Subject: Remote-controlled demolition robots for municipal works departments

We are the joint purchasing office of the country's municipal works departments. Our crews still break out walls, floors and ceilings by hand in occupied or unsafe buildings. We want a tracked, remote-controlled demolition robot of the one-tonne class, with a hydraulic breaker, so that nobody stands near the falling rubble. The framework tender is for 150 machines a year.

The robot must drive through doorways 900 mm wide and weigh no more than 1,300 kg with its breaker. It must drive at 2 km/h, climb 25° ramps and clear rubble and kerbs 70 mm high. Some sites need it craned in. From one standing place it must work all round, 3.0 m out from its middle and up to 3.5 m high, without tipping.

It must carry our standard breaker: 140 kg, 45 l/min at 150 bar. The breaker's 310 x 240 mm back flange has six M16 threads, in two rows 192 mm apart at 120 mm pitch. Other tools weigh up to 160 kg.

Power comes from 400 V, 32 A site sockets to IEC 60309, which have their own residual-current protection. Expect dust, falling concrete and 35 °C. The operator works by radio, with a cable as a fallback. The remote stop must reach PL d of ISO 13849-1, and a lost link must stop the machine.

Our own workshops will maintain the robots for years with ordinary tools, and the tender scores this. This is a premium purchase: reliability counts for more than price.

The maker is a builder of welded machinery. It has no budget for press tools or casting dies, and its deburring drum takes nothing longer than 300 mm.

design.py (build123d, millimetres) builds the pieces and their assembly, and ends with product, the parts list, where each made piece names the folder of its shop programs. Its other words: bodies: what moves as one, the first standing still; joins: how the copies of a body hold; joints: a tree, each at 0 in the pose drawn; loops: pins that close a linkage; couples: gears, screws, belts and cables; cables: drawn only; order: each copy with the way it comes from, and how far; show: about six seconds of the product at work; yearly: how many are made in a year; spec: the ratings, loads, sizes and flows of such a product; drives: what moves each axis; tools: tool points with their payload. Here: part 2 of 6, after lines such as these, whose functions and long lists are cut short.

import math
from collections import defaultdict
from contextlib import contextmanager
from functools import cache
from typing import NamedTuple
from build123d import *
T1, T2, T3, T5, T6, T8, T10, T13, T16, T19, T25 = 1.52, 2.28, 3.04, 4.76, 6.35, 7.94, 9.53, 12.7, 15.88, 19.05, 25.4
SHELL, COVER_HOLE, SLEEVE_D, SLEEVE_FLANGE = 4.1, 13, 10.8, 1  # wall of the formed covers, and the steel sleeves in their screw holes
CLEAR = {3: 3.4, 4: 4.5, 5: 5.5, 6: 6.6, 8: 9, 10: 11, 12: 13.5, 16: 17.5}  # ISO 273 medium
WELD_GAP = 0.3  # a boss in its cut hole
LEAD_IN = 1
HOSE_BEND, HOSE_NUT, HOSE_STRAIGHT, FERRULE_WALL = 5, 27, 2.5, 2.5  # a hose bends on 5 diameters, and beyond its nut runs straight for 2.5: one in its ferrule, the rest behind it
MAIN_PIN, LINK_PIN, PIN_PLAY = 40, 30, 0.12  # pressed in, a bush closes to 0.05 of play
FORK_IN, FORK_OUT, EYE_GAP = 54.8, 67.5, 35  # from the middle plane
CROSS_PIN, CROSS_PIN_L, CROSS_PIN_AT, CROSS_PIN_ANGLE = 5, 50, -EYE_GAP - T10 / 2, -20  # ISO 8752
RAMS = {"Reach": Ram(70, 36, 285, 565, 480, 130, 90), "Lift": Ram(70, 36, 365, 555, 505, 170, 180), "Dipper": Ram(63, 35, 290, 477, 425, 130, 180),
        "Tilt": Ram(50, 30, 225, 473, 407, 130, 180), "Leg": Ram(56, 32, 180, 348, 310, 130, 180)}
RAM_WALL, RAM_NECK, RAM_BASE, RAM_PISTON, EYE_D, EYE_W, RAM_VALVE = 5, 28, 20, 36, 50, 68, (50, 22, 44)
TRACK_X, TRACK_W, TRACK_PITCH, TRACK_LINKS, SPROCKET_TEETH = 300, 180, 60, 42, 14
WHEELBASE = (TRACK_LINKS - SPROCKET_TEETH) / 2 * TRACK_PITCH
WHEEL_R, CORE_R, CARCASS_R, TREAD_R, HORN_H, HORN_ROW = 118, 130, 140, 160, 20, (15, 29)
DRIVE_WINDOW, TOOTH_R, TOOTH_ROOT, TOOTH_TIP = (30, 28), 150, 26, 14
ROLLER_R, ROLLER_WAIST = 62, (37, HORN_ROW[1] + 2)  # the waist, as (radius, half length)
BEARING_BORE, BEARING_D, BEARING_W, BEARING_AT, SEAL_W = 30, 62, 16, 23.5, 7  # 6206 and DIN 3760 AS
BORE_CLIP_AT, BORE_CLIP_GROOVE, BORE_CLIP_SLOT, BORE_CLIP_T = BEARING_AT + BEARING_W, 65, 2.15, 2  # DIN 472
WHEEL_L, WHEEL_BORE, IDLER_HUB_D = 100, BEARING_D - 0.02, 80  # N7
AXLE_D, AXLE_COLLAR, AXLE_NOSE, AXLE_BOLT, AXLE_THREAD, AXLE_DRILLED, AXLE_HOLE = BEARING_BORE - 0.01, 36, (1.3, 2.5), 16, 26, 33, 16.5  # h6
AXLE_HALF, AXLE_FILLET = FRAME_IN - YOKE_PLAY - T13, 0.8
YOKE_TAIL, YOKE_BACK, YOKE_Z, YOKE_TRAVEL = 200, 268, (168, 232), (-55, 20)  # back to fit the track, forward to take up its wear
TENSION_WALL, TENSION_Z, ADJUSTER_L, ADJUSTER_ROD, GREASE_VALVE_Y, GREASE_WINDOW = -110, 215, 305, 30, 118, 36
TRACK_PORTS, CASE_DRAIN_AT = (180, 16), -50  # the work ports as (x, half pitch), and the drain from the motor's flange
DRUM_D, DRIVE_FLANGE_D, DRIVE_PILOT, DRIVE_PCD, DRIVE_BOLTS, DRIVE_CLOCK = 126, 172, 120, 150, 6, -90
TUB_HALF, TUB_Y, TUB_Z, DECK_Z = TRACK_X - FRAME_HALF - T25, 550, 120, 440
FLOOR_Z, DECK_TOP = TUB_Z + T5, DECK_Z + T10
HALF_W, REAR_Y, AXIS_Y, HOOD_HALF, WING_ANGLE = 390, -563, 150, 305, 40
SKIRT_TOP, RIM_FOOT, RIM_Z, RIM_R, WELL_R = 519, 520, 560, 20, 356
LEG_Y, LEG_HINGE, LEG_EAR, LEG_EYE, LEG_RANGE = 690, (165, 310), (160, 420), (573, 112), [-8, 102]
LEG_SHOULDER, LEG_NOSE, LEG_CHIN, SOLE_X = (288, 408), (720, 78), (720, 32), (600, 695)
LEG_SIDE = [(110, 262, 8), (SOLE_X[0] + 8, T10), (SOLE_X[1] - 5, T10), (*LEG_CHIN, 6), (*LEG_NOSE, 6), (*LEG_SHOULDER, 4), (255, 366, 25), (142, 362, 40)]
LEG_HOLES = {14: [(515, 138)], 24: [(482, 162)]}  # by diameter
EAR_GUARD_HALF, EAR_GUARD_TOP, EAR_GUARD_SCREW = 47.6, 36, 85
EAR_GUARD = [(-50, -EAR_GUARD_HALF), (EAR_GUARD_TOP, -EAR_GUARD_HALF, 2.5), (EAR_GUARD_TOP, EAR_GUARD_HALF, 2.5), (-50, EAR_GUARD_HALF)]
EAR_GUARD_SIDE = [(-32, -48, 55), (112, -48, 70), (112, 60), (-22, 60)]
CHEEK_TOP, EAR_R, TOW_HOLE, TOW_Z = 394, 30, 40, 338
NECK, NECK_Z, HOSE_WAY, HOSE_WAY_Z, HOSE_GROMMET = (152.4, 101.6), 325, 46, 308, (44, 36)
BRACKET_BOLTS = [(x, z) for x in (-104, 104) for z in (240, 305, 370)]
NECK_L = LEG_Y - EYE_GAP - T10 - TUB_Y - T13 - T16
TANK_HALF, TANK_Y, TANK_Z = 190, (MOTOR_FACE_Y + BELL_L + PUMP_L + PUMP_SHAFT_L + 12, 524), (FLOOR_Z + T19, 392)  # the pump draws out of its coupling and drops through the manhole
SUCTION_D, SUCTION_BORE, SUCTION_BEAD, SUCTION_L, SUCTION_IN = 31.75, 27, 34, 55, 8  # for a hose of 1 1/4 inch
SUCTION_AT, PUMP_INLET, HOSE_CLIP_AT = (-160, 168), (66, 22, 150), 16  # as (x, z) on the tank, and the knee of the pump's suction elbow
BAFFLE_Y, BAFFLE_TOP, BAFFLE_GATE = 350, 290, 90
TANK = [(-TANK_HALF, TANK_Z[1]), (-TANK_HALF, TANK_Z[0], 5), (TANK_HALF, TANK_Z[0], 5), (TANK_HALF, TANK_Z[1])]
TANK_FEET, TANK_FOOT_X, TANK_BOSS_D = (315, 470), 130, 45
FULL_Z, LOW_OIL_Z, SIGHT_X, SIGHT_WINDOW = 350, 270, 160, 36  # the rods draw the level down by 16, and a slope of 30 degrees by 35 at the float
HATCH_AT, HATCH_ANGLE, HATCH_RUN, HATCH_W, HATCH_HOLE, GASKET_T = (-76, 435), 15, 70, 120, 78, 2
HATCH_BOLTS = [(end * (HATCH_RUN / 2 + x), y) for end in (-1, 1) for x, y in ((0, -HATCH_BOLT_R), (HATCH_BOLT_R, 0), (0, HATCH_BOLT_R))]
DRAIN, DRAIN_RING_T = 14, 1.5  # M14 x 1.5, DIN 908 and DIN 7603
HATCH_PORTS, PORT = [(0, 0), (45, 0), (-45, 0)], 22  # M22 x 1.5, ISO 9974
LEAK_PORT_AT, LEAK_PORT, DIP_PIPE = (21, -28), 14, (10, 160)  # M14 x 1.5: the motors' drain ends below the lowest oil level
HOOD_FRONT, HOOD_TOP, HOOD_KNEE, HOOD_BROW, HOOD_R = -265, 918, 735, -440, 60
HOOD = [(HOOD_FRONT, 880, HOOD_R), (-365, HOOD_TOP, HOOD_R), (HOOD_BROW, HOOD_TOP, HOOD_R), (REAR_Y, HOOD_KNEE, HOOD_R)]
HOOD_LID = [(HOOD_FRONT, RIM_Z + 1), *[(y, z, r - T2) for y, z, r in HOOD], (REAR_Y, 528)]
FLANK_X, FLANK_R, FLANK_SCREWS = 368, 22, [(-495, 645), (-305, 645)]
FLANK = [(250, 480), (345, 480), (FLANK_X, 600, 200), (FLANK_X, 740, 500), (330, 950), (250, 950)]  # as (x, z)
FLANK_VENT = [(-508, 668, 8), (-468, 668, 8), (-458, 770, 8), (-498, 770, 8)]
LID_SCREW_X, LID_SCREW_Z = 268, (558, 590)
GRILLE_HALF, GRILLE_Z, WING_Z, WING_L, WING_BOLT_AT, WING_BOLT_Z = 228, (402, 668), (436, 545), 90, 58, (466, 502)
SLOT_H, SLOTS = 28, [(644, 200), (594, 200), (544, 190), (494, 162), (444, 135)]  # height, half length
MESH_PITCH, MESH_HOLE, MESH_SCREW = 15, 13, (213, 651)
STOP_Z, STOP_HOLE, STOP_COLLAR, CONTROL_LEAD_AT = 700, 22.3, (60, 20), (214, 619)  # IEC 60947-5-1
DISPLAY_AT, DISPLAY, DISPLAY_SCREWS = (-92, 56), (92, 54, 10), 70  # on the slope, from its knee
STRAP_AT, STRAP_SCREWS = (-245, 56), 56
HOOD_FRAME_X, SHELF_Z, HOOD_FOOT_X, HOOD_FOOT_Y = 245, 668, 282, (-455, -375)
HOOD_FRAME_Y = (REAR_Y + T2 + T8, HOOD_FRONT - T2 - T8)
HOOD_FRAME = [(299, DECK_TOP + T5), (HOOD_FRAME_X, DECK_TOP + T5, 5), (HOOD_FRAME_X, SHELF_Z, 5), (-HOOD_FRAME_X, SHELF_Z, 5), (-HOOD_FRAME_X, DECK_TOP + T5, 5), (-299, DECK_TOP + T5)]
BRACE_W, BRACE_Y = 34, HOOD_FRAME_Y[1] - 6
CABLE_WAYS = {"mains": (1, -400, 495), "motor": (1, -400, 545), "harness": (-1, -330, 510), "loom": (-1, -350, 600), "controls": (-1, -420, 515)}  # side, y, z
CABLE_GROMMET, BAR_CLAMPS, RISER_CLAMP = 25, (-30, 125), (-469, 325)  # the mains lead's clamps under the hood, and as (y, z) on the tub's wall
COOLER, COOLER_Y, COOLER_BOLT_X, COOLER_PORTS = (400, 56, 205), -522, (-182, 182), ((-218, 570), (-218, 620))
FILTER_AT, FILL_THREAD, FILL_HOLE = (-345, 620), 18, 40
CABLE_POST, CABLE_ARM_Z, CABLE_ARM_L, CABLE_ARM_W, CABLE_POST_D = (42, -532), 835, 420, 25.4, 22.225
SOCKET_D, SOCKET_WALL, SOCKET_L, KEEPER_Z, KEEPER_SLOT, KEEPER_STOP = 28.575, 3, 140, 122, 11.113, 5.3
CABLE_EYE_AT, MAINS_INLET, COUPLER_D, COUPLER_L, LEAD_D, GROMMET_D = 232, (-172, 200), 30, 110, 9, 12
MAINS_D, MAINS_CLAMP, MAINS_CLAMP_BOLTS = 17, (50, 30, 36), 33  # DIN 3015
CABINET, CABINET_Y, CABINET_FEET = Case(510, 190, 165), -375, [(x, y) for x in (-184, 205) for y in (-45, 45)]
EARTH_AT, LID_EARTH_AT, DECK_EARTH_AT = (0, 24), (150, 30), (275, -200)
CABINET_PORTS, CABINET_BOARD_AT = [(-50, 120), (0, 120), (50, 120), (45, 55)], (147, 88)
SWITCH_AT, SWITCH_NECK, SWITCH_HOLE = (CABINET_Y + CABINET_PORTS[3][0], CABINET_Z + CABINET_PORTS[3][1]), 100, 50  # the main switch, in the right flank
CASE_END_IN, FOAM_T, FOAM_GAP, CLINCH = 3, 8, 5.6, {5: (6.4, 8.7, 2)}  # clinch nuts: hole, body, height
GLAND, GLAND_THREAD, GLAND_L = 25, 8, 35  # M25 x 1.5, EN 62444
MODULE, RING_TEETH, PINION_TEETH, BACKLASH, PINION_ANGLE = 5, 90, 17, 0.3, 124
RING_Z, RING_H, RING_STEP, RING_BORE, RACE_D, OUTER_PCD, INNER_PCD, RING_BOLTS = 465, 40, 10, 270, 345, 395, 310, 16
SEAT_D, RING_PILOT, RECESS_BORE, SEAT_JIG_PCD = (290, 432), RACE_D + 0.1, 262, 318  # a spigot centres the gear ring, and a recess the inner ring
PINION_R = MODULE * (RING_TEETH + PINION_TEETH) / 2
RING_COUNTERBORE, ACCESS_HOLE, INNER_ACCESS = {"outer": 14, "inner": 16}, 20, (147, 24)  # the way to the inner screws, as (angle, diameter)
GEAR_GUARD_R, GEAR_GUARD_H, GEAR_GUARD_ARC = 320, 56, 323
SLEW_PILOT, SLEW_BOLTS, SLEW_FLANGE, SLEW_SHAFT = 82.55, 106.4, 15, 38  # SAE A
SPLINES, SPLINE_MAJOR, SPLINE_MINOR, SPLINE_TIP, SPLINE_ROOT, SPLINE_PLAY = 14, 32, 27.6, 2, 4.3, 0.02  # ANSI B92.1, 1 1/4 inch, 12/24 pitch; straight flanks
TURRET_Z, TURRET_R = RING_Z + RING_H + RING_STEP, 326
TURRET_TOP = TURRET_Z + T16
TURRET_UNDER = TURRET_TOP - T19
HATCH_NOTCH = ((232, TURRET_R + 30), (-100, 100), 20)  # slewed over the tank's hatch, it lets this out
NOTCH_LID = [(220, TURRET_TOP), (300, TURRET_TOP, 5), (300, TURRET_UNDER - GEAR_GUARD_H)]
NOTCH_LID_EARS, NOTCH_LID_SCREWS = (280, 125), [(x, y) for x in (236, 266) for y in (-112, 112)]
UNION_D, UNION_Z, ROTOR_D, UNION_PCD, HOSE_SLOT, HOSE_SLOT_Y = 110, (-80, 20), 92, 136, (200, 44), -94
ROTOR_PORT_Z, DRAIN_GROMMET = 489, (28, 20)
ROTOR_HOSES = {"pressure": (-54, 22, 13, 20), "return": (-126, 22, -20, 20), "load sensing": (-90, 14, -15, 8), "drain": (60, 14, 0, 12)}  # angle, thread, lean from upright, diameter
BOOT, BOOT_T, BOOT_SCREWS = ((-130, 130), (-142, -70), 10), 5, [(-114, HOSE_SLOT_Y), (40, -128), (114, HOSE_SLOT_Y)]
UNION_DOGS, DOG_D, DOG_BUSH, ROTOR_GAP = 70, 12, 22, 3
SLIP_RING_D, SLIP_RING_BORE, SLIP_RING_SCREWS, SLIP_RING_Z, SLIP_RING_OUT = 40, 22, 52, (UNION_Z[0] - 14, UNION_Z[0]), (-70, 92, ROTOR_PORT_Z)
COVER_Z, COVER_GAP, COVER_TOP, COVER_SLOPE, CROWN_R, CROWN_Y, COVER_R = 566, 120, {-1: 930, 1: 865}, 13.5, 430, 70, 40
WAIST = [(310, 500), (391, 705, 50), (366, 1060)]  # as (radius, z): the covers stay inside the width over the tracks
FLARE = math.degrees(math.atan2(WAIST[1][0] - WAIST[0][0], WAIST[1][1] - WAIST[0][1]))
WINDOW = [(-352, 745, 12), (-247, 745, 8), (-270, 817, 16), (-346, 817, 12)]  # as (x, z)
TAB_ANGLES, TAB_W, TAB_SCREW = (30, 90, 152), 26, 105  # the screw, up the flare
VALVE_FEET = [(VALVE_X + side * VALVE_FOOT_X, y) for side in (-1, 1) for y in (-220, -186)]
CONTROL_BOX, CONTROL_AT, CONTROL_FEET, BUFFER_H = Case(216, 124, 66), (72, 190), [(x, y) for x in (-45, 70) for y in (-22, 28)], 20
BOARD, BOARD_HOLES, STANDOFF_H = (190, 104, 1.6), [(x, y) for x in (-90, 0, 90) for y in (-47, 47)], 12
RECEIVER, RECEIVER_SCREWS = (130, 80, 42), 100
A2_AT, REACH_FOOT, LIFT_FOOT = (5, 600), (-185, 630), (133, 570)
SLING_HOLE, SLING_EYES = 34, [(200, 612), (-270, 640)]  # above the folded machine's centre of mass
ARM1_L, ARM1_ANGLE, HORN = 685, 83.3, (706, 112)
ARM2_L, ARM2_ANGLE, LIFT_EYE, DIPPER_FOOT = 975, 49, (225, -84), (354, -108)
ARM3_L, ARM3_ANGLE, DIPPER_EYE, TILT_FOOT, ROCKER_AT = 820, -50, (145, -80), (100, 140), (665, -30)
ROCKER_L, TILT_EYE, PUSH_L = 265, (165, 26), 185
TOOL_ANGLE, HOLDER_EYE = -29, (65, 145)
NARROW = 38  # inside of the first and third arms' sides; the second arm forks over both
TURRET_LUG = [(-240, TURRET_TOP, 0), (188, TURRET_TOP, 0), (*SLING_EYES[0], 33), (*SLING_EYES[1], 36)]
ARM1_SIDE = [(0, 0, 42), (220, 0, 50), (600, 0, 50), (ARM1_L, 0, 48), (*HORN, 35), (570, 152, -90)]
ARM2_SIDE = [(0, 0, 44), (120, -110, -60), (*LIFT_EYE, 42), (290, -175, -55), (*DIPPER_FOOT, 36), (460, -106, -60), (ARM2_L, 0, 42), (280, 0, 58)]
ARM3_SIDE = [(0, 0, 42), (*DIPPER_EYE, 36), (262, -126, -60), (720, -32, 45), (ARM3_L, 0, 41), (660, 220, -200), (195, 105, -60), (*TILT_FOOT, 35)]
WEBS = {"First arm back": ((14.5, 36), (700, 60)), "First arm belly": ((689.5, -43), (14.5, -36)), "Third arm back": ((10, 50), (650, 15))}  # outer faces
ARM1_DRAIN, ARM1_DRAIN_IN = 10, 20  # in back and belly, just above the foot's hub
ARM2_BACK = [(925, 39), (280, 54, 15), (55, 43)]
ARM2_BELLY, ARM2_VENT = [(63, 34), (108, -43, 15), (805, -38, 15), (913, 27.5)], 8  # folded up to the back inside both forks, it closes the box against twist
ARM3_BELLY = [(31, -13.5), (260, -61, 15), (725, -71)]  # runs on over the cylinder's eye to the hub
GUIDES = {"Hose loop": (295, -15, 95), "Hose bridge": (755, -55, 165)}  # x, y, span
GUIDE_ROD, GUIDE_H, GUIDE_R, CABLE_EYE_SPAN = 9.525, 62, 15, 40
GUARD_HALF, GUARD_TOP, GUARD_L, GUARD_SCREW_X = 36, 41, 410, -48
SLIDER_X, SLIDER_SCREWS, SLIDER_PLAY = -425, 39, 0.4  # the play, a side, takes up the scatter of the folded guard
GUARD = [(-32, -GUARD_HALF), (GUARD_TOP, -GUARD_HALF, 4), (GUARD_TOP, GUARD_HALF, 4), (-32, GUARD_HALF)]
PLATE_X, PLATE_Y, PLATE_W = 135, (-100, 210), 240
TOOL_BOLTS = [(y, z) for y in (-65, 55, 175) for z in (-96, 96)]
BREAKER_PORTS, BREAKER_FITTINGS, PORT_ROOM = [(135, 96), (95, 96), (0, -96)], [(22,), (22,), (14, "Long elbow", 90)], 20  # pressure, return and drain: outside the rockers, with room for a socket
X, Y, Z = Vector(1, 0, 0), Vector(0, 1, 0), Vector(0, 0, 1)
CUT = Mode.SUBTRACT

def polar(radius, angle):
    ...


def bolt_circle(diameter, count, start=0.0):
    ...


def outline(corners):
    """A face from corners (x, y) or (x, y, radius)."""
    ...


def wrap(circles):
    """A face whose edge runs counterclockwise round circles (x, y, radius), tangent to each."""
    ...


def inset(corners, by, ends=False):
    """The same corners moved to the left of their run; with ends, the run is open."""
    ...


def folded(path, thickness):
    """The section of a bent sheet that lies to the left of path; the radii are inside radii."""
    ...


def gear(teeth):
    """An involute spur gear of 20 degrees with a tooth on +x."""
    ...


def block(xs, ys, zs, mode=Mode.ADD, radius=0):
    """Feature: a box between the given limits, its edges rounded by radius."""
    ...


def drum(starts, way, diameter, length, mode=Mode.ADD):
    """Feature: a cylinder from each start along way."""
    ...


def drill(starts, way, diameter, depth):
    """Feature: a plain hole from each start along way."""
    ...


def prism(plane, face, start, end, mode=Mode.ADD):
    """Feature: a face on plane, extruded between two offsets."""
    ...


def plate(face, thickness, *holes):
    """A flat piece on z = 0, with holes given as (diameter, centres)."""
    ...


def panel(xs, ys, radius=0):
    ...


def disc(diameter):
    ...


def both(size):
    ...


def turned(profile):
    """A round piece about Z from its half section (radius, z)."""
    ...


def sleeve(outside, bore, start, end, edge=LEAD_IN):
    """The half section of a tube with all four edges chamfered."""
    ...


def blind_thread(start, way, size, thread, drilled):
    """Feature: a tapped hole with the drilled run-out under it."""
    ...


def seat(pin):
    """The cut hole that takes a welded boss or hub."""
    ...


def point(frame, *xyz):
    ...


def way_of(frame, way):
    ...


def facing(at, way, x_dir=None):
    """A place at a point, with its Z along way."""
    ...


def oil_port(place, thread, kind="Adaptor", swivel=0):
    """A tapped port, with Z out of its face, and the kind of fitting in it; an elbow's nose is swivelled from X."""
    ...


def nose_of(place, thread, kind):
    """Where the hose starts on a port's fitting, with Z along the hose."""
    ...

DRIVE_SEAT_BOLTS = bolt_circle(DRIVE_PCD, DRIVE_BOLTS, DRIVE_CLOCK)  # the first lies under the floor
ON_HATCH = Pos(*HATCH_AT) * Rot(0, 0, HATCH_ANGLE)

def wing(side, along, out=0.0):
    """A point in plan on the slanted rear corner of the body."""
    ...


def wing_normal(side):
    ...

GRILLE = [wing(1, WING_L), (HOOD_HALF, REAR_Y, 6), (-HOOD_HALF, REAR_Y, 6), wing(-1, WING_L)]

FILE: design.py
def make_yoke_back():
    return plate(panel(both(AXLE_HALF), (YOKE_Z[0] + 1, YOKE_Z[1] - 1)), T13, (CLEAR[12], [(0, TENSION_Z)]))


def make_idler():
    return plate(disc(2 * CORE_R), T19, (IDLER_HUB_D + WELD_GAP, [(0, 0)]), (50, bolt_circle(170, 6)))


def clip_grooves():
    """Feature: the grooves in a wheel's bore, outside its bearings."""
    for end in (-1, 1):
        drill([Z * (end * BORE_CLIP_AT)], Z * end, BORE_CLIP_GROOVE, BORE_CLIP_SLOT)


def make_idler_hub():
    with BuildPart() as hub:
        add(turned(sleeve(IDLER_HUB_D, WHEEL_BORE, *both(WHEEL_L / 2))))
        clip_grooves()
    return hub.part


def make_roller():
    """Its two treads run on the track's unbroken rubber, outside the horns."""
    (waist, flank), bore, end = ROLLER_WAIST, WHEEL_BORE / 2, WHEEL_L / 2
    half = [(waist, flank), (ROLLER_R - LEAD_IN, flank), (ROLLER_R, flank + LEAD_IN), (ROLLER_R, end - LEAD_IN), (ROLLER_R - LEAD_IN, end), (bore + LEAD_IN, end), (bore, end - LEAD_IN)]
    with BuildPart() as roller:
        add(turned(half + [(r, -z) for r, z in half[::-1]]))
        clip_grooves()
    return roller.part


def make_wheel_axle():
    """Bolted between the hangers or the yoke's arms. Its collar takes the thrust through the bearings, inside the seals."""
    r, (taper, nose) = AXLE_D / 2, AXLE_NOSE
    half = [(0, AXLE_HALF), (r - taper, AXLE_HALF), (r, AXLE_HALF - nose), (r, BEARING_AT, AXLE_FILLET), (AXLE_COLLAR / 2, BEARING_AT)]
    with BuildPart() as axle:
        add(turned(half + [(radius, -z, *blend) for radius, z, *blend in half[::-1]]))
        for end in (-1, 1):
            blind_thread(Z * (end * AXLE_HALF), Z * -end, AXLE_BOLT, AXLE_THREAD, AXLE_DRILLED)
    return axle.part


def make_sprocket():
    """The track's cores lie on its rim, and its teeth stand through the windows between them."""
    with BuildPart() as sprocket:
        with BuildSketch() as face:
            Circle(CORE_R)
            with PolarLocations(0, SPROCKET_TEETH, 90):
                add(outline([(CORE_R - 1, -TOOTH_ROOT / 2), (TOOTH_R, -TOOTH_TIP / 2), (TOOTH_R, TOOTH_TIP / 2), (CORE_R - 1, TOOTH_ROOT / 2)]))
            fillet(face.vertices(), 3)
            Circle(DRUM_D / 2 + 0.2, mode=CUT)
            with Locations(*bolt_circle(DRIVE_PCD, DRIVE_BOLTS)):
                Circle(CLEAR[10] / 2, mode=CUT)
        extrude(amount=T19)
    return sprocket.part


def track_links(phase):
    """Places all round the track, one pitch apart; y points out of it."""
    half = [Pos(-WHEELBASE / 2 + TRACK_PITCH * (k + phase), 0) for k in range(round(WHEELBASE / TRACK_PITCH))]
    half += [Pos(WHEELBASE / 2, 0) * Rot(0, 0, -360 / SPROCKET_TEETH * (k + phase)) for k in range(SPROCKET_TEETH // 2)]
    return half + [Rot(0, 0, 180) * place for place in half]


def make_rubber_track():
    """Staggered tread blocks outside; inside, two rows of guide horns. A steel core lies across at each pair of horns, and between each two cores is a window for a tooth."""
    tread = outline([(-22, CARCASS_R - 4), (22, CARCASS_R - 4), (14, TREAD_R), (-14, TREAD_R)])
    horn = outline([(-16, WHEEL_R + 2), (-8, WHEEL_R - HORN_H), (8, WHEEL_R - HORN_H), (16, WHEEL_R + 2)])
    with BuildPart() as track:
        with BuildSketch():
            SlotCenterToCenter(WHEELBASE, 2 * CARCASS_R)
            SlotCenterToCenter(WHEELBASE, 2 * WHEEL_R, mode=CUT)
        extrude(amount=TRACK_W / 2, both=True)
        with BuildSketch():
            SlotCenterToCenter(WHEELBASE, 2 * CORE_R)
        extrude(amount=DRIVE_WINDOW[1] / 2, both=True, mode=CUT)
        blocks = []
        for k, link in enumerate(track_links(0.5)):
            gap = 18 if k % 2 else -18
            for face, start, end in ((tread, -TRACK_W / 2, gap - 8), (tread, gap + 8, TRACK_W / 2), (horn, -HORN_ROW[1], -HORN_ROW[0]), (horn, *HORN_ROW)):
                blocks.append(Solid.extrude(link * Pos(0, 0, start) * face, Z * (end - start)))
        add(blocks)
        with BuildSketch(), Locations(*track_links(0)):
            add(panel(both(DRIVE_WINDOW[0] / 2), (WHEEL_R, TREAD_R + 4)))
        extrude(amount=DRIVE_WINDOW[1] / 2, both=True, mode=CUT)
    return track.part


DRIVE_HUB = TRACK_X - T19 / 2 - TUB_HALF - T13  # from the motor's seat to the sprocket


TRACK_MOTOR_PORTS = {"drain": oil_port(facing((0, DRIVE_PILOT / 2 - 9, CASE_DRAIN_AT), Y, X), 10)}  # on top, so that the case stays full


def make_track_motor():
    with BuildPart() as motor:
        add(turned([(0, -62), (DRIVE_PILOT / 2 - 8, -62, 4), (DRIVE_PILOT / 2 - 8, -14), (DRIVE_PILOT / 2 - 0.05, -12), (DRIVE_PILOT / 2 - 0.05, 0),
                    (DRIVE_FLANGE_D / 2, 0), (DRIVE_FLANGE_D / 2, 16), (56, 16), (56, 40), (40, 40), (40, 120), (0, 120)]))
        drill(DRIVE_SEAT_BOLTS, Z, 10, 16)
        oil_ports(TRACK_MOTOR_PORTS.values())
    return motor.part


def make_track_motor_hub():
    with BuildPart() as hub:
        add(turned([(40.05, 40.1), (DRUM_D / 2, 40.1), (DRUM_D / 2, DRIVE_HUB - 16), (DRIVE_FLANGE_D / 2, DRIVE_HUB - 16), (DRIVE_FLANGE_D / 2, DRIVE_HUB),
                    (DRUM_D / 2, DRIVE_HUB), (DRUM_D / 2, 160, 6), (50, 160), (48, 164), (0, 164), (0, 120.1), (40.05, 120.1)]))
        drill([(*p, DRIVE_HUB) for p in bolt_circle(DRIVE_PCD, DRIVE_BOLTS)], -Z, 10, 16)
        drum([(*p, 160) for p in bolt_circle(64, 2, 45)], Z, 16, 8)  # oil plugs
    return hub.part


ADJUSTER_SPAN, ADJUSTER_ROD_L = YOKE_BACK - TENSION_WALL, 140


def make_track_adjuster():
    """Grease pumped into its cylinder pushes the idler forward; the preloaded spring in its case yields to rubble. Its foot is at z = 0."""
    valve = GREASE_VALVE_Y - TENSION_WALL
    with BuildPart() as adjuster:
        add(turned([(0, 0), (36, 0, 3), (36, valve - 16, 3), (25, valve - 16), (25, ADJUSTER_L, 3), (0, ADJUSTER_L)]))
        with Locations(facing((25, 0, valve), X)):
            add(fitting(14, 3, 17, 12, *cone_head(12)))
        drill([Z * (ADJUSTER_SPAN - ADJUSTER_ROD_L + YOKE_TRAVEL[0])], Z, ADJUSTER_ROD + 0.1, ADJUSTER_L)
        drill([(0, 0, 0)], Z, 12, 20)
    return adjuster.part


def make_adjuster_rod():
    with BuildPart() as rod:
        drum([Z * ADJUSTER_SPAN], -Z, ADJUSTER_ROD, ADJUSTER_ROD_L)
        drill([Z * ADJUSTER_SPAN], -Z, 12, 20)
    return rod.part


# ================================================================ outriggers
def make_bracket_flange():
    return plate(panel(both(130), (215, 395), 12), T16, (16, BRACKET_BOLTS), (HOSE_WAY, [(0, HOSE_WAY_Z)]))


def make_bracket_neck():
    with BuildPart() as neck:
        with BuildSketch():
            RectangleRounded(*NECK, 2 * T6)
            RectangleRounded(NECK[0] - 2 * T6, NECK[1] - 2 * T6, T6, mode=CUT)
        extrude(amount=NECK_L)
    return neck.part


def mirrored(*centres):
    return [(side * c[0], *c[1:]) for c in centres for side in (-1, 1)]


def cheek(hole):
    half = [(*LEG_HINGE, 44), (*LEG_EAR, EAR_R), (102, CHEEK_TOP + 22, -22)]
    return plate(wrap(half + [(-x, z, r) for x, z, r in half[::-1]]), T10, (seat(LINK_PIN), mirrored(LEG_HINGE)), (LINK_PIN, mirrored(LEG_EAR)), hole)


def make_bracket_cheek():
    return cheek((TOW_HOLE, [(0, TOW_Z)]))


CROSS_HOLES = [(Vector(side * LEG_EAR[0], LEG_EAR[1], T10 / 2), polar(1, side * CROSS_PIN_ANGLE)) for side in (-1, 1)]


def make_inner_cheek():
    """The legs' hoses pass it below the tow hole"""
    with BuildPart() as inner:
        add(cheek((HOSE_GROMMET[0], [(0, HOSE_WAY_Z)])))
        for centre, way in CROSS_HOLES:
            drill([centre - way * (EAR_R + 8)], way, CROSS_PIN, 2 * (EAR_R + 8))
    return inner.part


def make_ear_guard():
    """Sits on the ear pin and is screwed to the leg's cylinder; it slides into the leg as this folds."""
    with BuildPart() as guard:
        prism(Plane.YZ, folded(EAR_GUARD, T2), -40, 120)
        prism(Plane.XY, outline(EAR_GUARD_SIDE), -60, 60, Mode.INTERSECT)
        Hole(LINK_PIN / 2)
        with Locations((EAR_GUARD_SCREW, 0)):
            Hole(CLEAR[6] / 2)
    return guard.part


def make_bracket_tie():
    return plate(panel(both(110), both(EYE_GAP)), T10)


def make_leg_side():
    return plate(outline(LEG_SIDE), T6, (seat(LINK_PIN), [LEG_HINGE, LEG_EYE]), *LEG_HOLES.items())


def web(start, end, half_width, *holes):
    """A flat wall between two sides, as long as from start to end."""
    return plate(panel((0, round(math.dist(start, end))), both(half_width)), T6, *holes)


LEG_BACK, LEG_TIP = (LEG_SHOULDER, LEG_NOSE), ((LEG_NOSE[0] - 1, LEG_NOSE[1] - 6), (LEG_CHIN[0] - 1, LEG_CHIN[1]))


def make_leg_back():
    return web(*LEG_BACK, FORK_IN)


def make_leg_tip():
    return web(*LEG_TIP, FORK_IN)


def make_leg_sole():
    return plate(panel(SOLE_X, both(FORK_OUT), 8), T10)


# ================================================================ tank
def make_tank_shell():
    with BuildPart() as shell:
        prism(Plane.XZ, folded(TANK, T3), -TANK_Y[1], -TANK_Y[0])
        drill([(0, y, TANK_Z[0]) for y in TANK_FEET], Z, DRAIN + 2, T3)
    return shell.part


def tank_end(*holes):
    return plate(panel(both(TANK_HALF + 3), (TANK_Z[0] - 3, TANK_Z[1] + T10), 3), T3, *holes)


def make_tank_front():
    return tank_end((PORT + 2, [(-SIGHT_X, FULL_Z)]))


def make_tank_back():
    return tank_end((SUCTION_D + WELD_GAP, [SUCTION_AT]))


def make_tank_baffle():
    """Stands between return and suction; the oil goes round by the gate in its far corner."""
    half, floor = TANK_HALF - T3, TANK_Z[0] + T3
    return plate(outline([(-half, floor + 8), (8 - half, floor), (half - BAFFLE_GATE, floor), (half - BAFFLE_GATE, floor + BAFFLE_GATE, 10), (half, floor + BAFFLE_GATE), (half, BAFFLE_TOP), (-half, BAFFLE_TOP)]), T3)


def oval(width):
    return wrap([(x, 0, width / 2) for x in both(HATCH_RUN / 2)])


def make_tank_top():
    with BuildSketch() as face:
        add(panel(both(TANK_HALF + 1), TANK_Y))
        add(ON_HATCH * oval(HATCH_HOLE), mode=CUT)
    return plate(face.sketch, T10, (6, [point(ON_HATCH, p) for p in HATCH_BOLTS]))


def make_tank_foot():
    """The shell is unbroken over it, so no oil reaches its screw."""
    return plate(disc(TANK_BOSS_D), T19, (10, [(0, 0)]))


def make_drain_boss():
    return plate(disc(TANK_BOSS_D), T16, (DRAIN, [(0, 0)]))


def make_sight_boss():
    return plate(disc(TANK_BOSS_D), T10, (PORT, [(0, 0)]))


def hose_tail(length):
    """The outside of a beaded spigot that stands on z = 0, as (radius, z)."""
    r, bead = SUCTION_D / 2, SUCTION_BEAD / 2
    return [(r, 0), (r, length - 8), (bead, length - 7), (bead, length - 2), (bead - 2, length)]


def make_suction_stub():
    return turned([(SUCTION_BORE / 2, 0), *hose_tail(SUCTION_L), (SUCTION_BORE / 2, SUCTION_L)])


def make_tank_hatch():
    return plate(oval(HATCH_W), T8, (CLEAR[6], HATCH_BOLTS), (PORT, HATCH_PORTS), (LEAK_PORT, [LEAK_PORT_AT]))


def make_hatch_gasket():
    with BuildSketch() as face:
        add(oval(HATCH_W))
        add(oval(HATCH_HOLE), mode=CUT)
    return plate(face.sketch, GASKET_T, (12.5, HATCH_BOLTS))


# ================================================================ hood
SLOPE = Plane((0, REAR_Y, HOOD_KNEE), x_dir=X, z_dir=(0, HOOD_KNEE - HOOD_TOP, HOOD_BROW - REAR_Y))


def make_hood_lid():
    with BuildPart() as lid:
        prism(Plane.YZ, folded(HOOD_LID, T2), *both(HOOD_HALF - 2))
        with BuildSketch(Plane.XZ.offset(-REAR_Y)):
            add(panel(both(GRILLE_HALF - 6), (500, GRILLE_Z[1] - 3), 8))
            with Locations((0, STOP_Z)):
                Circle(STOP_HOLE / 2)
            with Locations(*mirrored((LID_SCREW_X, LID_SCREW_Z[0]))):
                Circle(CLEAR[8] / 2)
        extrude(amount=-T2, mode=CUT)
        with BuildSketch(SLOPE):
            with Locations((CABLE_POST[0], (CABLE_POST[1] - REAR_Y) / SLOPE.y_dir.Y - 2)):
                RectangleRounded(34, 62, 6)
            with Locations(DISPLAY_AT):
                Circle(8)
                with GridLocations(DISPLAY_SCREWS, 0, 2, 1):
                    Circle(CLEAR[5] / 2)
            with Locations(STRAP_AT), GridLocations(0, STRAP_SCREWS, 1, 2):
                Circle(CLEAR[5] / 2)
        extrude(amount=-T2, mode=CUT)
        with BuildSketch(Plane.XZ.offset(-HOOD_FRONT)):  # air inlet
            with Locations((0, 620)), GridLocations(110, 18, 4, 5):
                SlotOverall(95, 8)
            with Locations(*mirrored((LID_SCREW_X, LID_SCREW_Z[1]))):
                Circle(CLEAR[8] / 2)
        extrude(amount=T2, mode=CUT)
    return lid.part

@cache
def flank_body(wall):
    profile = [(HOOD_FRONT, 500), *HOOD, (REAR_Y, 500)]
    with BuildPart() as body:
        for x, draft in ((HOOD_HALF - 10, -1), (HOOD_HALF + 90, 9)):
            with BuildSketch(Plane.YZ.offset(x)):
                add(outline(inset(profile, draft + wall)))
        loft(ruled=True)
        prism(Plane.XZ, outline(inset(FLANK, wall)), 200, 600, Mode.INTERSECT)
        fillet([e for e in body.edges() if e.bounding_box().min.X > HOOD_HALF and e.center().Z > 520 and not (e.geom_type == GeomType.LINE and e.bounding_box().size.Y > 120 and e.bounding_box().size.Z < 1)], FLANK_R - wall)
    return body.part


def flank():
    with BuildPart() as shell:
        add(flank_body(0))
        add(flank_body(SHELL), mode=CUT)
        block((HOOD_HALF, 500), (-600, 0), (RIM_Z + 1, 1000), Mode.INTERSECT)
        drill([(FLANK_X, *p) for p in FLANK_SCREWS], -X, COVER_HOLE, SHELL)
        prism(Plane.YZ, outline(FLANK_VENT), HOOD_HALF, FLANK_X, CUT)
    return shell.part


def make_right_flank():
    with BuildPart() as right:
        add(flank())
        for at, diameter in ((FILTER_AT, FILL_HOLE), (SWITCH_AT, SWITCH_HOLE)):
            drill([(FLANK_X, *at)], -X, diameter, 20)
    return right.part


def make_left_flank():
    with BuildPart() as left:
        add(flank())
        mirror(about=Plane.YZ, mode=Mode.REPLACE)
    return left.part


def make_grille():
    half = [(130, GRILLE_Z[0], 10), (170, WING_Z[0], 10), (HALF_W, WING_Z[0]), (HALF_W, WING_Z[1]), (GRILLE_HALF, WING_Z[1], 8), (GRILLE_HALF, GRILLE_Z[1], 20)]
    with BuildPart() as grille:
        prism(Plane.XY, folded(GRILLE, T6), *GRILLE_Z)
        with BuildSketch(Plane.XZ):
            add(outline(half + [(-c[0], *c[1:]) for c in half[::-1]]))
            for z, reach in SLOTS:
                with Locations((0, z)):
                    RectangleRounded(2 * reach, SLOT_H, 6, mode=CUT)
            with Locations(CONTROL_LEAD_AT):
                Circle(GROMMET_D / 2, mode=CUT)
            with Locations(*mirrored(MESH_SCREW)):
                Circle(CLEAR[6] / 2, mode=CUT)
        extrude(amount=600, mode=Mode.INTERSECT)
        for side in (-1, 1):
            drill([(*wing(side, WING_BOLT_AT), z) for z in WING_BOLT_Z], wing_normal(side), CLEAR[10], T6)
    return grille.part


def make_grille_mesh():
    with BuildPart() as mesh:
        with BuildSketch():
            add(panel(both(205), (DECK_Z + 1, GRILLE_Z[1] - 6), 4))
            add(panel(both(MESH_SCREW[0] + 7), (MESH_SCREW[1] - 11, GRILLE_Z[1] - 6), 6))
            with Locations(*mirrored(MESH_SCREW)):
                Circle(CLEAR[6] / 2, mode=CUT)
            with Locations(*[(MESH_PITCH * k, z + row) for z, reach in SLOTS for row in both(MESH_PITCH / 2) if z + row > DECK_TOP
                             for k in range(-(reach // MESH_PITCH), reach // MESH_PITCH + 1)]):
                Rectangle(MESH_HOLE, MESH_HOLE, mode=CUT)
        extrude(amount=T1)
    return mesh.part


def make_hood_frame():
    with BuildPart() as frame:
        prism(Plane.XZ, folded(HOOD_FRAME, T5), -HOOD_FRAME_Y[1], -HOOD_FRAME_Y[0])
        drill([(x, y, DECK_TOP) for x in both(HOOD_FOOT_X) for y in HOOD_FOOT_Y], Z, CLEAR[8], T5)
        drill([(x, COOLER_Y, SHELF_Z) for x in COOLER_BOLT_X], -Z, CLEAR[8], T5)
        drill([(-x, CABINET_Y - y, SHELF_Z) for x, y in CABINET_FEET], -Z, CLEAR[10], T5)
        drill([(HOOD_FRAME_X, FILTER_AT[0] + y, FILTER_AT[1]) for y in both(22)], -X, CLEAR[8], T5)
        drill([(HOOD_FRAME_X, *FILTER_AT)], -X, FILL_THREAD + 6, T5)
        for side, y, z in CABLE_WAYS.values():
            drill([(side * HOOD_FRAME_X, y, z)], X * -side, CABLE_GROMMET, T5)
    return frame.part


def make_hood_brace():
    """Two struts from the feet of the hood frame to the middle of its shelf keep it from swaying"""
    x, low, high = HOOD_FRAME_X - T5, DECK_TOP + 14, SHELF_Z - T5
    half = [(x - 8, low, 10), (x, low), (x, low + BRACE_W), (BRACE_W, high)]
    return plate(outline([(0, high - BRACE_W / 2, 30), *half, *[(-c[0], *c[1:]) for c in half[::-1]]]), T5)


def make_cable_bar():
    """Ties the hood frame's legs, and carries the mains lead over the deck's opening"""
    (length, width, _), screws = MAINS_CLAMP, [(x, y) for x in BAR_CLAMPS for y in both(MAINS_CLAMP_BOLTS / 2)]
    with BuildSketch() as face:
        add(panel((T5 - HOOD_FRAME_X, BAR_CLAMPS[0]), (6, length / 2 + 1)))  # in front of the rising mains lead
        add(panel((BAR_CLAMPS[0], HOOD_FRAME_X - T5), (-length / 2 - 1, 4)))  # behind the motor's cable
        with Locations(*[(x, 0) for x in BAR_CLAMPS]):
            RectangleRounded(width + 6, length + 2, 4)
    return plate(face.sketch, T8, (6, screws))


def make_lid_lug():
    return plate(panel((HOOD_FRAME_X - 8 - LID_SCREW_X, 16), both(16), 3), T8, (8, [(0, 0)]))


def make_socket_bar():
    """Spreads a pull on the cable arm over the hood frame's shelf"""
    return plate(panel(both(160), both(19), 5), T10)


def make_cable_socket():
    """A screw in the post runs in the slot: it keeps the arm in and ends its swing."""
    with BuildPart() as socket:
        add(plate(disc(SOCKET_D), SOCKET_L, (SOCKET_D - 2 * SOCKET_WALL, [(0, 0)])))
        block(both(SOCKET_D), (-SOCKET_D, KEEPER_STOP), [KEEPER_Z + z for z in both(KEEPER_SLOT / 2)], CUT)
    return socket.part


CABLE_POST_L = CABLE_ARM_Z - CABLE_ARM_W / 2 - SHELF_Z - T10


def make_cable_post():
    r = CABLE_POST_D / 2
    with BuildPart() as pivot:
        add(turned([(0, -CABLE_POST_L), (r, -CABLE_POST_L), (r, -LEAD_IN), (r - LEAD_IN, 0), (0, 0)]))
        drill([(-r, 0, -KEEPER_Z)], X, 6, CABLE_POST_D)
    return pivot.part


def make_cable_arm():
    with BuildPart() as arm:
        with BuildSketch():
            RectangleRounded(CABLE_ARM_W, CABLE_ARM_W, 3)
            RectangleRounded(CABLE_ARM_W - 4, CABLE_ARM_W - 4, 1, mode=CUT)
        extrude(amount=CABLE_ARM_L)
    return arm.part


def guide(span):
    """A hoop of rod that stands on z = 0, its legs apart along y."""
    with BuildPart() as hoop:
        with BuildLine(Plane.YZ):
            FilletPolyline((-span / 2, 0), (-span / 2, GUIDE_H), (span / 2, GUIDE_H), (span / 2, 0), radius=GUIDE_R)
        with BuildSketch(), Locations((0, -span / 2)):
            Circle(GUIDE_ROD / 2)
        sweep()
    return hoop.part


def make_cable_eye():
    return guide(CABLE_EYE_SPAN)


# ================================================================ cabinet and control box
def case_path(case):
    return [(-case.width / 2, case.height - FOAM_GAP), (-case.width / 2, 0, 3), (case.width / 2, 0, 3), (case.width / 2, case.height - FOAM_GAP)]


def case_lid_path(case):
    half, top = case.width / 2 + T2, case.height + T2
    return [(half, top - 26), (half, top, 3), (-half, top, 3), (-half, top - 26)]


def case_screws(case):
    return [(x, case.height - 14) for x in both(case.length / 2 - 30)]


def case_glands(case):
    return CABINET_PORTS if case is CABINET else [(y, case.height / 2 + 6) for y in both(case.width / 4 - 3)]


def case_body(case, *floor_holes):
    with BuildPart() as body:
        prism(Plane.YZ, folded(case_path(case), T2), *both(case.length / 2))
        drill([(x, -case.width / 2, z) for x, z in case_screws(case)], Y, CLINCH[5][0], case.width)
        for diameter, centres in floor_holes:
            drill(centres, Z, diameter, T2)
    return body.part


def case_end(case, *holes):
    half, rim = case.width / 2 - T2 - 0.1, case.height - FOAM_GAP
    return plate(outline([(-half, T2, 3), (half, T2, 3), (half, rim), (-half, rim)]), T6, (GLAND, case_glands(case)), *holes)


def case_gasket(case):
    """Lies on the case's rim; the lid squeezes it by 30 %."""
    with BuildSketch() as face:
        Rectangle(case.length, case.width - 1)
        RectangleRounded(case.length - 28, case.width - 24, 5, mode=CUT)
    return plate(face.sketch, FOAM_T)


def case_lid(case, *top_holes):
    with BuildPart() as lid:
        prism(Plane.YZ, folded(case_lid_path(case), T2), *both(case.length / 2))
        drill([(x, -case.width, z) for x, z in case_screws(case)], Y, CLEAR[5], 2 * case.width)
        for diameter, centres in top_holes:
            drill([(*p, case.height) for p in centres], Z, diameter, T2)
    return lid.part


def make_cabinet():
    with BuildPart() as cabinet:
        add(case_body(CABINET, (CLEAR[10], CABINET_FEET)))
        drill([(CABINET_BOARD_AT[0] + x, -CABINET.width / 2, CABINET_BOARD_AT[1] + z) for x, z in BOARD_HOLES], Y, 4.2, T2)
    return cabinet.part


def make_cabinet_end():
    return case_end(CABINET, (6, [EARTH_AT]))


def make_cabinet_lid():
    return case_lid(CABINET, (CLEAR[6], [LID_EARTH_AT]))


def make_cabinet_gasket():
    return case_gasket(CABINET)


def make_control_box():
    return case_body(CONTROL_BOX, (CLEAR[6], CONTROL_FEET), (4.2, BOARD_HOLES))


def make_control_box_end():
    return case_end(CONTROL_BOX)


def make_control_box_lid():
    return case_lid(CONTROL_BOX, (CLEAR[5], mirrored((RECEIVER_SCREWS / 2, 0))), (14, [(0, 0)]))


def make_control_box_gasket():
    return case_gasket(CONTROL_BOX)


def make_receiver_gasket():
    """Seals the lid's hole and both screws under the radio receiver."""
    return plate(panel(*[both(size / 2 - 5) for size in RECEIVER[:2]], 5), GASKET_T, (12.5, mirrored((RECEIVER_SCREWS / 2, 0))), (50, [(0, 0)]))


def make_valve_driver_board():
    return plate(panel(both(BOARD[0] / 2), both(BOARD[1] / 2)), BOARD[2], (3.2, BOARD_HOLES))


# ================================================================ turret
PINION_AT = polar(PINION_R, PINION_ANGLE)
SLEW_MOTOR_BOLTS = [PINION_AT + polar(r, PINION_ANGLE + 90) for r in both(SLEW_BOLTS / 2)]
INNER_BOLTS, ACCESS_HOLES = bolt_circle(INNER_PCD, 12), bolt_circle(OUTER_PCD, RING_BOLTS, 180 / RING_BOLTS)
BUFFERS = [(CONTROL_AT[0] + x, CONTROL_AT[1] + y) for x, y in CONTROL_FEET]


def rotor_hose_at(name):
    """Where a hose from the union's rotor comes up through the turret's plate."""
    start = Pos(0, 0, DECK_TOP) * nose_of(*ROTOR_PORTS[name])
    way = way_of(start, Z)
    return tuple(start.position + way * ((TURRET_TOP + BOOT_T / 2 - start.position.Z) / way.Z))[:2]


def make_turret_plate():
    with BuildSketch() as face:
        Circle(TURRET_R)
        with Locations((0, HOSE_SLOT_Y)):
            SlotOverall(*HOSE_SLOT, mode=CUT)
        add(panel(*HATCH_NOTCH), mode=CUT)
    with BuildPart() as base:
        add(plate(face.sketch, T19, (12, INNER_BOLTS), (ACCESS_HOLE, ACCESS_HOLES), (GLAND, [SLIP_RING_OUT[:2]]), (DOG_BUSH, mirrored((UNION_DOGS / 2, 0))),
                  (DRAIN_GROMMET[0], [rotor_hose_at("drain")]), (SLEW_PILOT + 0.2, [PINION_AT]), (12, SLEW_MOTOR_BOLTS), (8, VALVE_FEET + NOTCH_LID_SCREWS + BOOT_SCREWS), (6, BUFFERS)))
        with BuildSketch():
            Circle(RING_PILOT / 2)
            Circle(RECESS_BORE / 2, mode=CUT)
        extrude(amount=TURRET_Z - TURRET_UNDER, mode=CUT)
    return base.part


def make_gear_guard():
    """Hangs from the turret's plate almost to the deck, round both the gear ring and the pinion"""
    with BuildPart() as guard:
        with BuildSketch(Plane.XZ.rotated((0, 0, 180 - GEAR_GUARD_ARC / 2))):
            add(panel((GEAR_GUARD_R, GEAR_GUARD_R + T3), (-GEAR_GUARD_H, 0)))
        revolve(axis=Axis.Z, revolution_arc=GEAR_GUARD_ARC)
    return guard.part


def make_notch_lid():
    """Covers the notch in the turret's plate; its apron closes the gear guard"""
    (end, wide), narrow = NOTCH_LID_EARS, HATCH_NOTCH[1][1] - 2
    half = [(NOTCH_LID[0][0], -wide, 8), (end, -wide, 8), (end, -narrow, 3), (TURRET_R, -narrow)]
    with BuildPart() as lid:
        prism(Plane.XZ, folded(NOTCH_LID, T5), *both(wide))
        prism(Plane.XY, outline(half + [(c[0], -c[1], *c[2:]) for c in half[::-1]]), DECK_Z, COVER_Z, Mode.INTERSECT)
        drill([(*p, TURRET_TOP) for p in NOTCH_LID_SCREWS], Z, CLEAR[8], T5)
    return lid.part


def make_hose_boot():
    """Shuts the hose slot; it is slit to go round the hoses"""
    with BuildSketch() as face:
        add(panel(*BOOT))
        for name in ("pressure", "return", "load sensing"):
            x, y = rotor_hose_at(name)
            with Locations((x, y)):
                Circle(ROTOR_HOSES[name][-1] / 2 + FERRULE_WALL + 1.5, mode=CUT)
            add(panel((x - 1, x + 1), (y, BOOT[1][1])), mode=CUT)
    return plate(face.sketch, BOOT_T, (SLEEVE_D + 0.2, BOOT_SCREWS))


def make_turret_lug():
    return plate(wrap(TURRET_LUG), T10, (seat(MAIN_PIN), [A2_AT]), (seat(LINK_PIN), [REACH_FOOT, LIFT_FOOT]), (SLING_HOLE, SLING_EYES))


def on_flare(along, depth=0.0):
    """A point (radius, z) on the covers' flared foot, or depth inside it."""
    return tuple(Vector(WAIST[0]) + polar(along, 90 - FLARE) + polar(depth, 180 - FLARE))[:2]


def cover_screw(angle):
    r, z = on_flare(TAB_SCREW)
    return Rot(0, 0, angle) * Pos(r, 0, z) * Rot(0, 90 + FLARE, 0)


TAB_DEPTH = SHELL + 0.25  # the flat tab's edges bear on the round cover
TAB_KNEE = on_flare((TURRET_TOP - on_flare(0, TAB_DEPTH)[1]) / math.cos(math.radians(FLARE)), TAB_DEPTH)
COVER_TAB = [(TAB_KNEE[0] - 42, TURRET_TOP), (*TAB_KNEE, 12), on_flare(TAB_SCREW + 16, TAB_DEPTH)]


def make_cover_tab():
    with BuildPart() as tab:
        prism(Plane.XZ, folded(COVER_TAB, T8), *both(TAB_W / 2))
        with Locations(cover_screw(0)):
            Hole(8 / 2, 20)
    return tab.part


@cache
def cover_body(side, wall):
    """A barrel with a waistline, under a crowned top that falls toward the front."""
    with BuildPart() as body:
        with BuildSketch(Plane.YZ.rotated((0, 0, 90 + 90 * side))):
            add(outline(inset([(-50, WAIST[0][1]), *WAIST, (-50, WAIST[-1][1])], wall)))
            split(bisect_by=Plane.YZ)
        revolve(axis=Axis.Z)
        with BuildSketch(Plane(Location((0, 0, COVER_TOP[side]), (0, COVER_SLOPE, 0)) * Plane.YZ.location)):
            with Locations((side * CROWN_Y, -CROWN_R)):
                Rectangle(2000, 900, align=(Align.CENTER, Align.MIN))
                Circle(CROWN_R - wall, mode=CUT)
                Rectangle(1000, CROWN_R - wall, align=(Align.MIN if side < 0 else Align.MAX, Align.MIN), mode=CUT)
        extrude(amount=700, both=True, mode=CUT)
        fillet([e for e in body.edges() if e.geom_type not in (GeomType.LINE, GeomType.CIRCLE)], COVER_R - wall)
    return body.part


def turret_cover(side):
    with BuildPart() as cover:
        add(cover_body(side, 0))
        add(cover_body(side, SHELL), mode=CUT)
        block(both(500), (side * COVER_GAP, side * 500), (COVER_Z, 1100), Mode.INTERSECT)
        with Locations(*[cover_screw(side * angle) for angle in TAB_ANGLES]):
            Hole(COVER_HOLE / 2, 10)
    return cover.part


def make_valve_cover():
    with BuildPart() as cover:
        add(turret_cover(-1))
        prism(Plane.XZ, outline(WINDOW), COVER_GAP, WAIST[1][0], CUT)
    return cover.part


def make_control_cover():
    return turret_cover(1)


# ================================================================ arm
def make_first_arm_side():
    return plate(wrap(ARM1_SIDE), T8, (seat(MAIN_PIN), [(0, 0), (ARM1_L, 0)]), (seat(LINK_PIN), [HORN]))


def make_first_arm_back():
    return web(*WEBS["First arm back"], NARROW, (ARM1_DRAIN, [(ARM1_DRAIN_IN, 0)]))


def make_first_arm_belly():
    head, foot = WEBS["First arm belly"]
    return web(head, foot, NARROW, (ARM1_DRAIN, [(round(math.dist(head, foot)) - ARM1_DRAIN_IN, 0)]))


def make_second_arm_side():
    return plate(wrap(ARM2_SIDE), T8, (seat(MAIN_PIN), [(0, 0), (ARM2_L, 0)]), (seat(LINK_PIN), [LIFT_EYE, DIPPER_FOOT]))


def make_second_arm_back():
    with BuildPart() as back:
        prism(Plane.XY, folded(ARM2_BACK, T6), *both(FORK_IN))
    return back.part


def make_second_arm_belly():
    start, knee = (Vector(p[:2]) for p in ARM2_BELLY[:2])
    with BuildPart() as belly:
        prism(Plane.XY, folded(ARM2_BELLY, T6), *both(FORK_IN))
        drill([(start + knee) / 2], Z.cross(knee - start), ARM2_VENT, T6)  # vents the welded box
    return belly.part


def make_hose_loop():
    return guide(GUIDES["Hose loop"][2])


def make_hose_bridge():
    return guide(GUIDES["Hose bridge"][2])


def make_bridge_bar():
    return plate(panel(both(12), both(GUIDES["Hose bridge"][2] / 2 + 12), 5), T6)


def make_third_arm_side():
    return plate(wrap(ARM3_SIDE), T8, (seat(MAIN_PIN), [(0, 0), (ARM3_L, 0)]), (seat(LINK_PIN), [DIPPER_EYE, TILT_FOOT, ROCKER_AT]))


def make_third_arm_back():
    return web(*WEBS["Third arm back"], NARROW)


def make_third_arm_belly():
    with BuildPart() as belly:
        prism(Plane.XY, folded(ARM3_BELLY, T6), *both(NARROW))
    return belly.part


def make_rocker():
    return plate(wrap([(0, 0, 42), (140, -108, -100), (ROCKER_L, 0, 32), (*TILT_EYE, 43)]), T13, (LINK_PIN, [(0, 0), (ROCKER_L, 0)]), (seat(LINK_PIN), [TILT_EYE]))


def make_push_link():
    return plate(panel((0, PUSH_L), both(18)), T19, (seat(LINK_PIN), [(0, 0), (PUSH_L, 0)]))


def make_holder_lug():
    return plate(wrap([(0, 0, 38), (PLATE_X, -52, 0), (PLATE_X, PLATE_Y[1] - 8, 0), (*HOLDER_EYE, 32)]), T13, (MAIN_PIN, [(0, 0)]), (LINK_PIN, [HOLDER_EYE]))


def make_holder_plate():
    """Notched round the breaker's ports"""
    (high, near), (low, _), (drain, far) = BREAKER_PORTS
    with BuildSketch() as face:
        add(panel(PLATE_Y, both(PLATE_W / 2), 15))
        add(panel((low - PORT_ROOM, high + PORT_ROOM), (near - PORT_ROOM, PLATE_W), 18), mode=CUT)
        add(panel((drain - PORT_ROOM, drain + PORT_ROOM), (-PLATE_W, far + PORT_ROOM), 18), mode=CUT)
    return plate(face.sketch, T19, (CLEAR[16], TOOL_BOLTS))


GUARD_SCREWS = [(Vector(GUARD_SCREW_X, GUARD_TOP, z), Y) for z in both(15)] + [(Vector(GUARD_SCREW_X, 16, side * GUARD_HALF), Z * side) for side in (-1, 1)]
SLIDER_HOLES = [(SLIDER_X, GUARD_TOP, z) for z in both(SLIDER_SCREWS / 2)]


def make_rod_guard():
    """Screwed by its back and both sides to the tilt cylinder's rod eye; its far end rides on the barrel."""
    with BuildPart() as guard:
        prism(Plane.YZ, folded(GUARD, T3), -30 - GUARD_L, -30)
        prism(Plane.XY, outline([(-160, -34), (-20, -34), (-20, -14)]), -50, 50, CUT)
        for at, way in GUARD_SCREWS:
            drill([at], -way, CLEAR[8], T3)
        drill(SLIDER_HOLES, -Y, CLEAR[5], T3)
    return guard.part


def make_guard_slider():
    """A horseshoe round the tilt cylinder's barrel, open where its valve passes"""
    half, top = GUARD_HALF - T3 - SLIDER_PLAY, GUARD_TOP - T3
    with BuildPart() as slider:
        with BuildSketch():
            add(panel(both(half), (-32, top), 5))
            Circle(RAMS["Tilt"].bore / 2 + RAM_WALL + 0.2, mode=CUT)
            add(panel(both(RAM_VALVE[2] / 2 + 1), (-40, 0)), mode=CUT)
        extrude(amount=T13)
        drill(mirrored((SLIDER_SCREWS / 2, top, T13 / 2)), -Y, 5, top / 2)
    return slider.part


PINION_Z, PINION_W = RING_Z + 2, RING_H - 2


def spline(play=0.0):
    """The corners of the slew motor's spline, with a tooth on +x."""
    tooth = [(math.sqrt((diameter / 2 - 5 * play) ** 2 - (width / 2) ** 2), width / 2 - play) for diameter, width in ((SPLINE_MINOR, SPLINE_ROOT), (SPLINE_MAJOR, SPLINE_TIP))]
    return [tuple(point(Rot(0, 0, 360 * k / SPLINES), p))[:2] for k in range(SPLINES) for p in [(x, -y) for x, y in tooth] + tooth[::-1]]


def make_slew_pinion():
    with BuildPart() as pinion:
        with BuildSketch():
            add(gear(PINION_TEETH))
            add(outline(spline()), mode=CUT)
        extrude(amount=PINION_W)
        with Locations(Z * PINION_W):
            CounterSinkHole(SPLINE_MINOR / 2 - 0.1, SPLINE_MINOR / 2 + LEAD_IN, counter_sink_angle=90)
    return pinion.part


def make_pinion_washer():
    return plate(disc(45), T5, (CLEAR[8], [(0, 0)]))


# ================================================================ bought units
def hexagon(across_flats):
    return outline(bolt_circle(across_flats / math.cos(math.radians(30)), 6))


HEADS = {"ISO4017": {6: (10, 4), 8: (13, 5.3), 10: (16, 6.4), 12: (18, 7.5), 16: (24, 10)},
         "ISO4762": {6: (10, 6, 5), 8: (13, 8, 6), 10: (16, 10, 8), 12: (18, 12, 10)},
         "ISO7380": {3: (5.7, 1.65, 2), 5: (9.5, 2.75, 3), 6: (10.5, 3.3, 4), 8: (14, 4.4, 5), 10: (17.5, 5.5, 6)}}


@cache
def make_screw(standard, size, length):
    width, height, *key = HEADS[standard][size]
    with BuildPart() as screw:
        if standard == "ISO4017":
            prism(Plane.XY, hexagon(width), 0, height)
        else:
            crown = [(width / 2, height, 0.1 * size)] if standard == "ISO4762" else [(width / 2, 0.25 * height), (0.38 * width, 0.7 * height), (0.24 * width, height)]
            add(turned([(0, 0), (width / 2, 0), *crown, (0, height)]))
            prism(Plane.XY, hexagon(key[0]), 0.45 * height, height, CUT)
        drum([(0, 0, 0)], -Z, size, length)
    return screw.part


def make_flange_nut():
    return plate(hexagon(18), 10.8, (12, [(0, 0)]))


def make_foot_nut():
    return make_weld_nut()


def make_spring_pin():
    with BuildPart() as pin:
        add(turned(sleeve(CROSS_PIN + 0.04, CROSS_PIN - 2, *both(CROSS_PIN_L / 2), 0.3)))
        block((0, CROSS_PIN), both(0.3), both(CROSS_PIN_L), CUT)
    return pin.part


def make_weld_nut():
    return plate(hexagon(16), 8.4, (10, [(0, 0)]))


def make_earth_nut():
    return plate(hexagon(10), 5.2, (6, [(0, 0)]))


def make_mesh_nut():
    return make_earth_nut()


def make_clinch_nut(size):
    hole, body, height = CLINCH[size]
    return turned([(size / 2, -0.9), (hole / 2, -0.9), (hole / 2, 0), (body / 2, 0), (body / 2, height), (size / 2, height)])
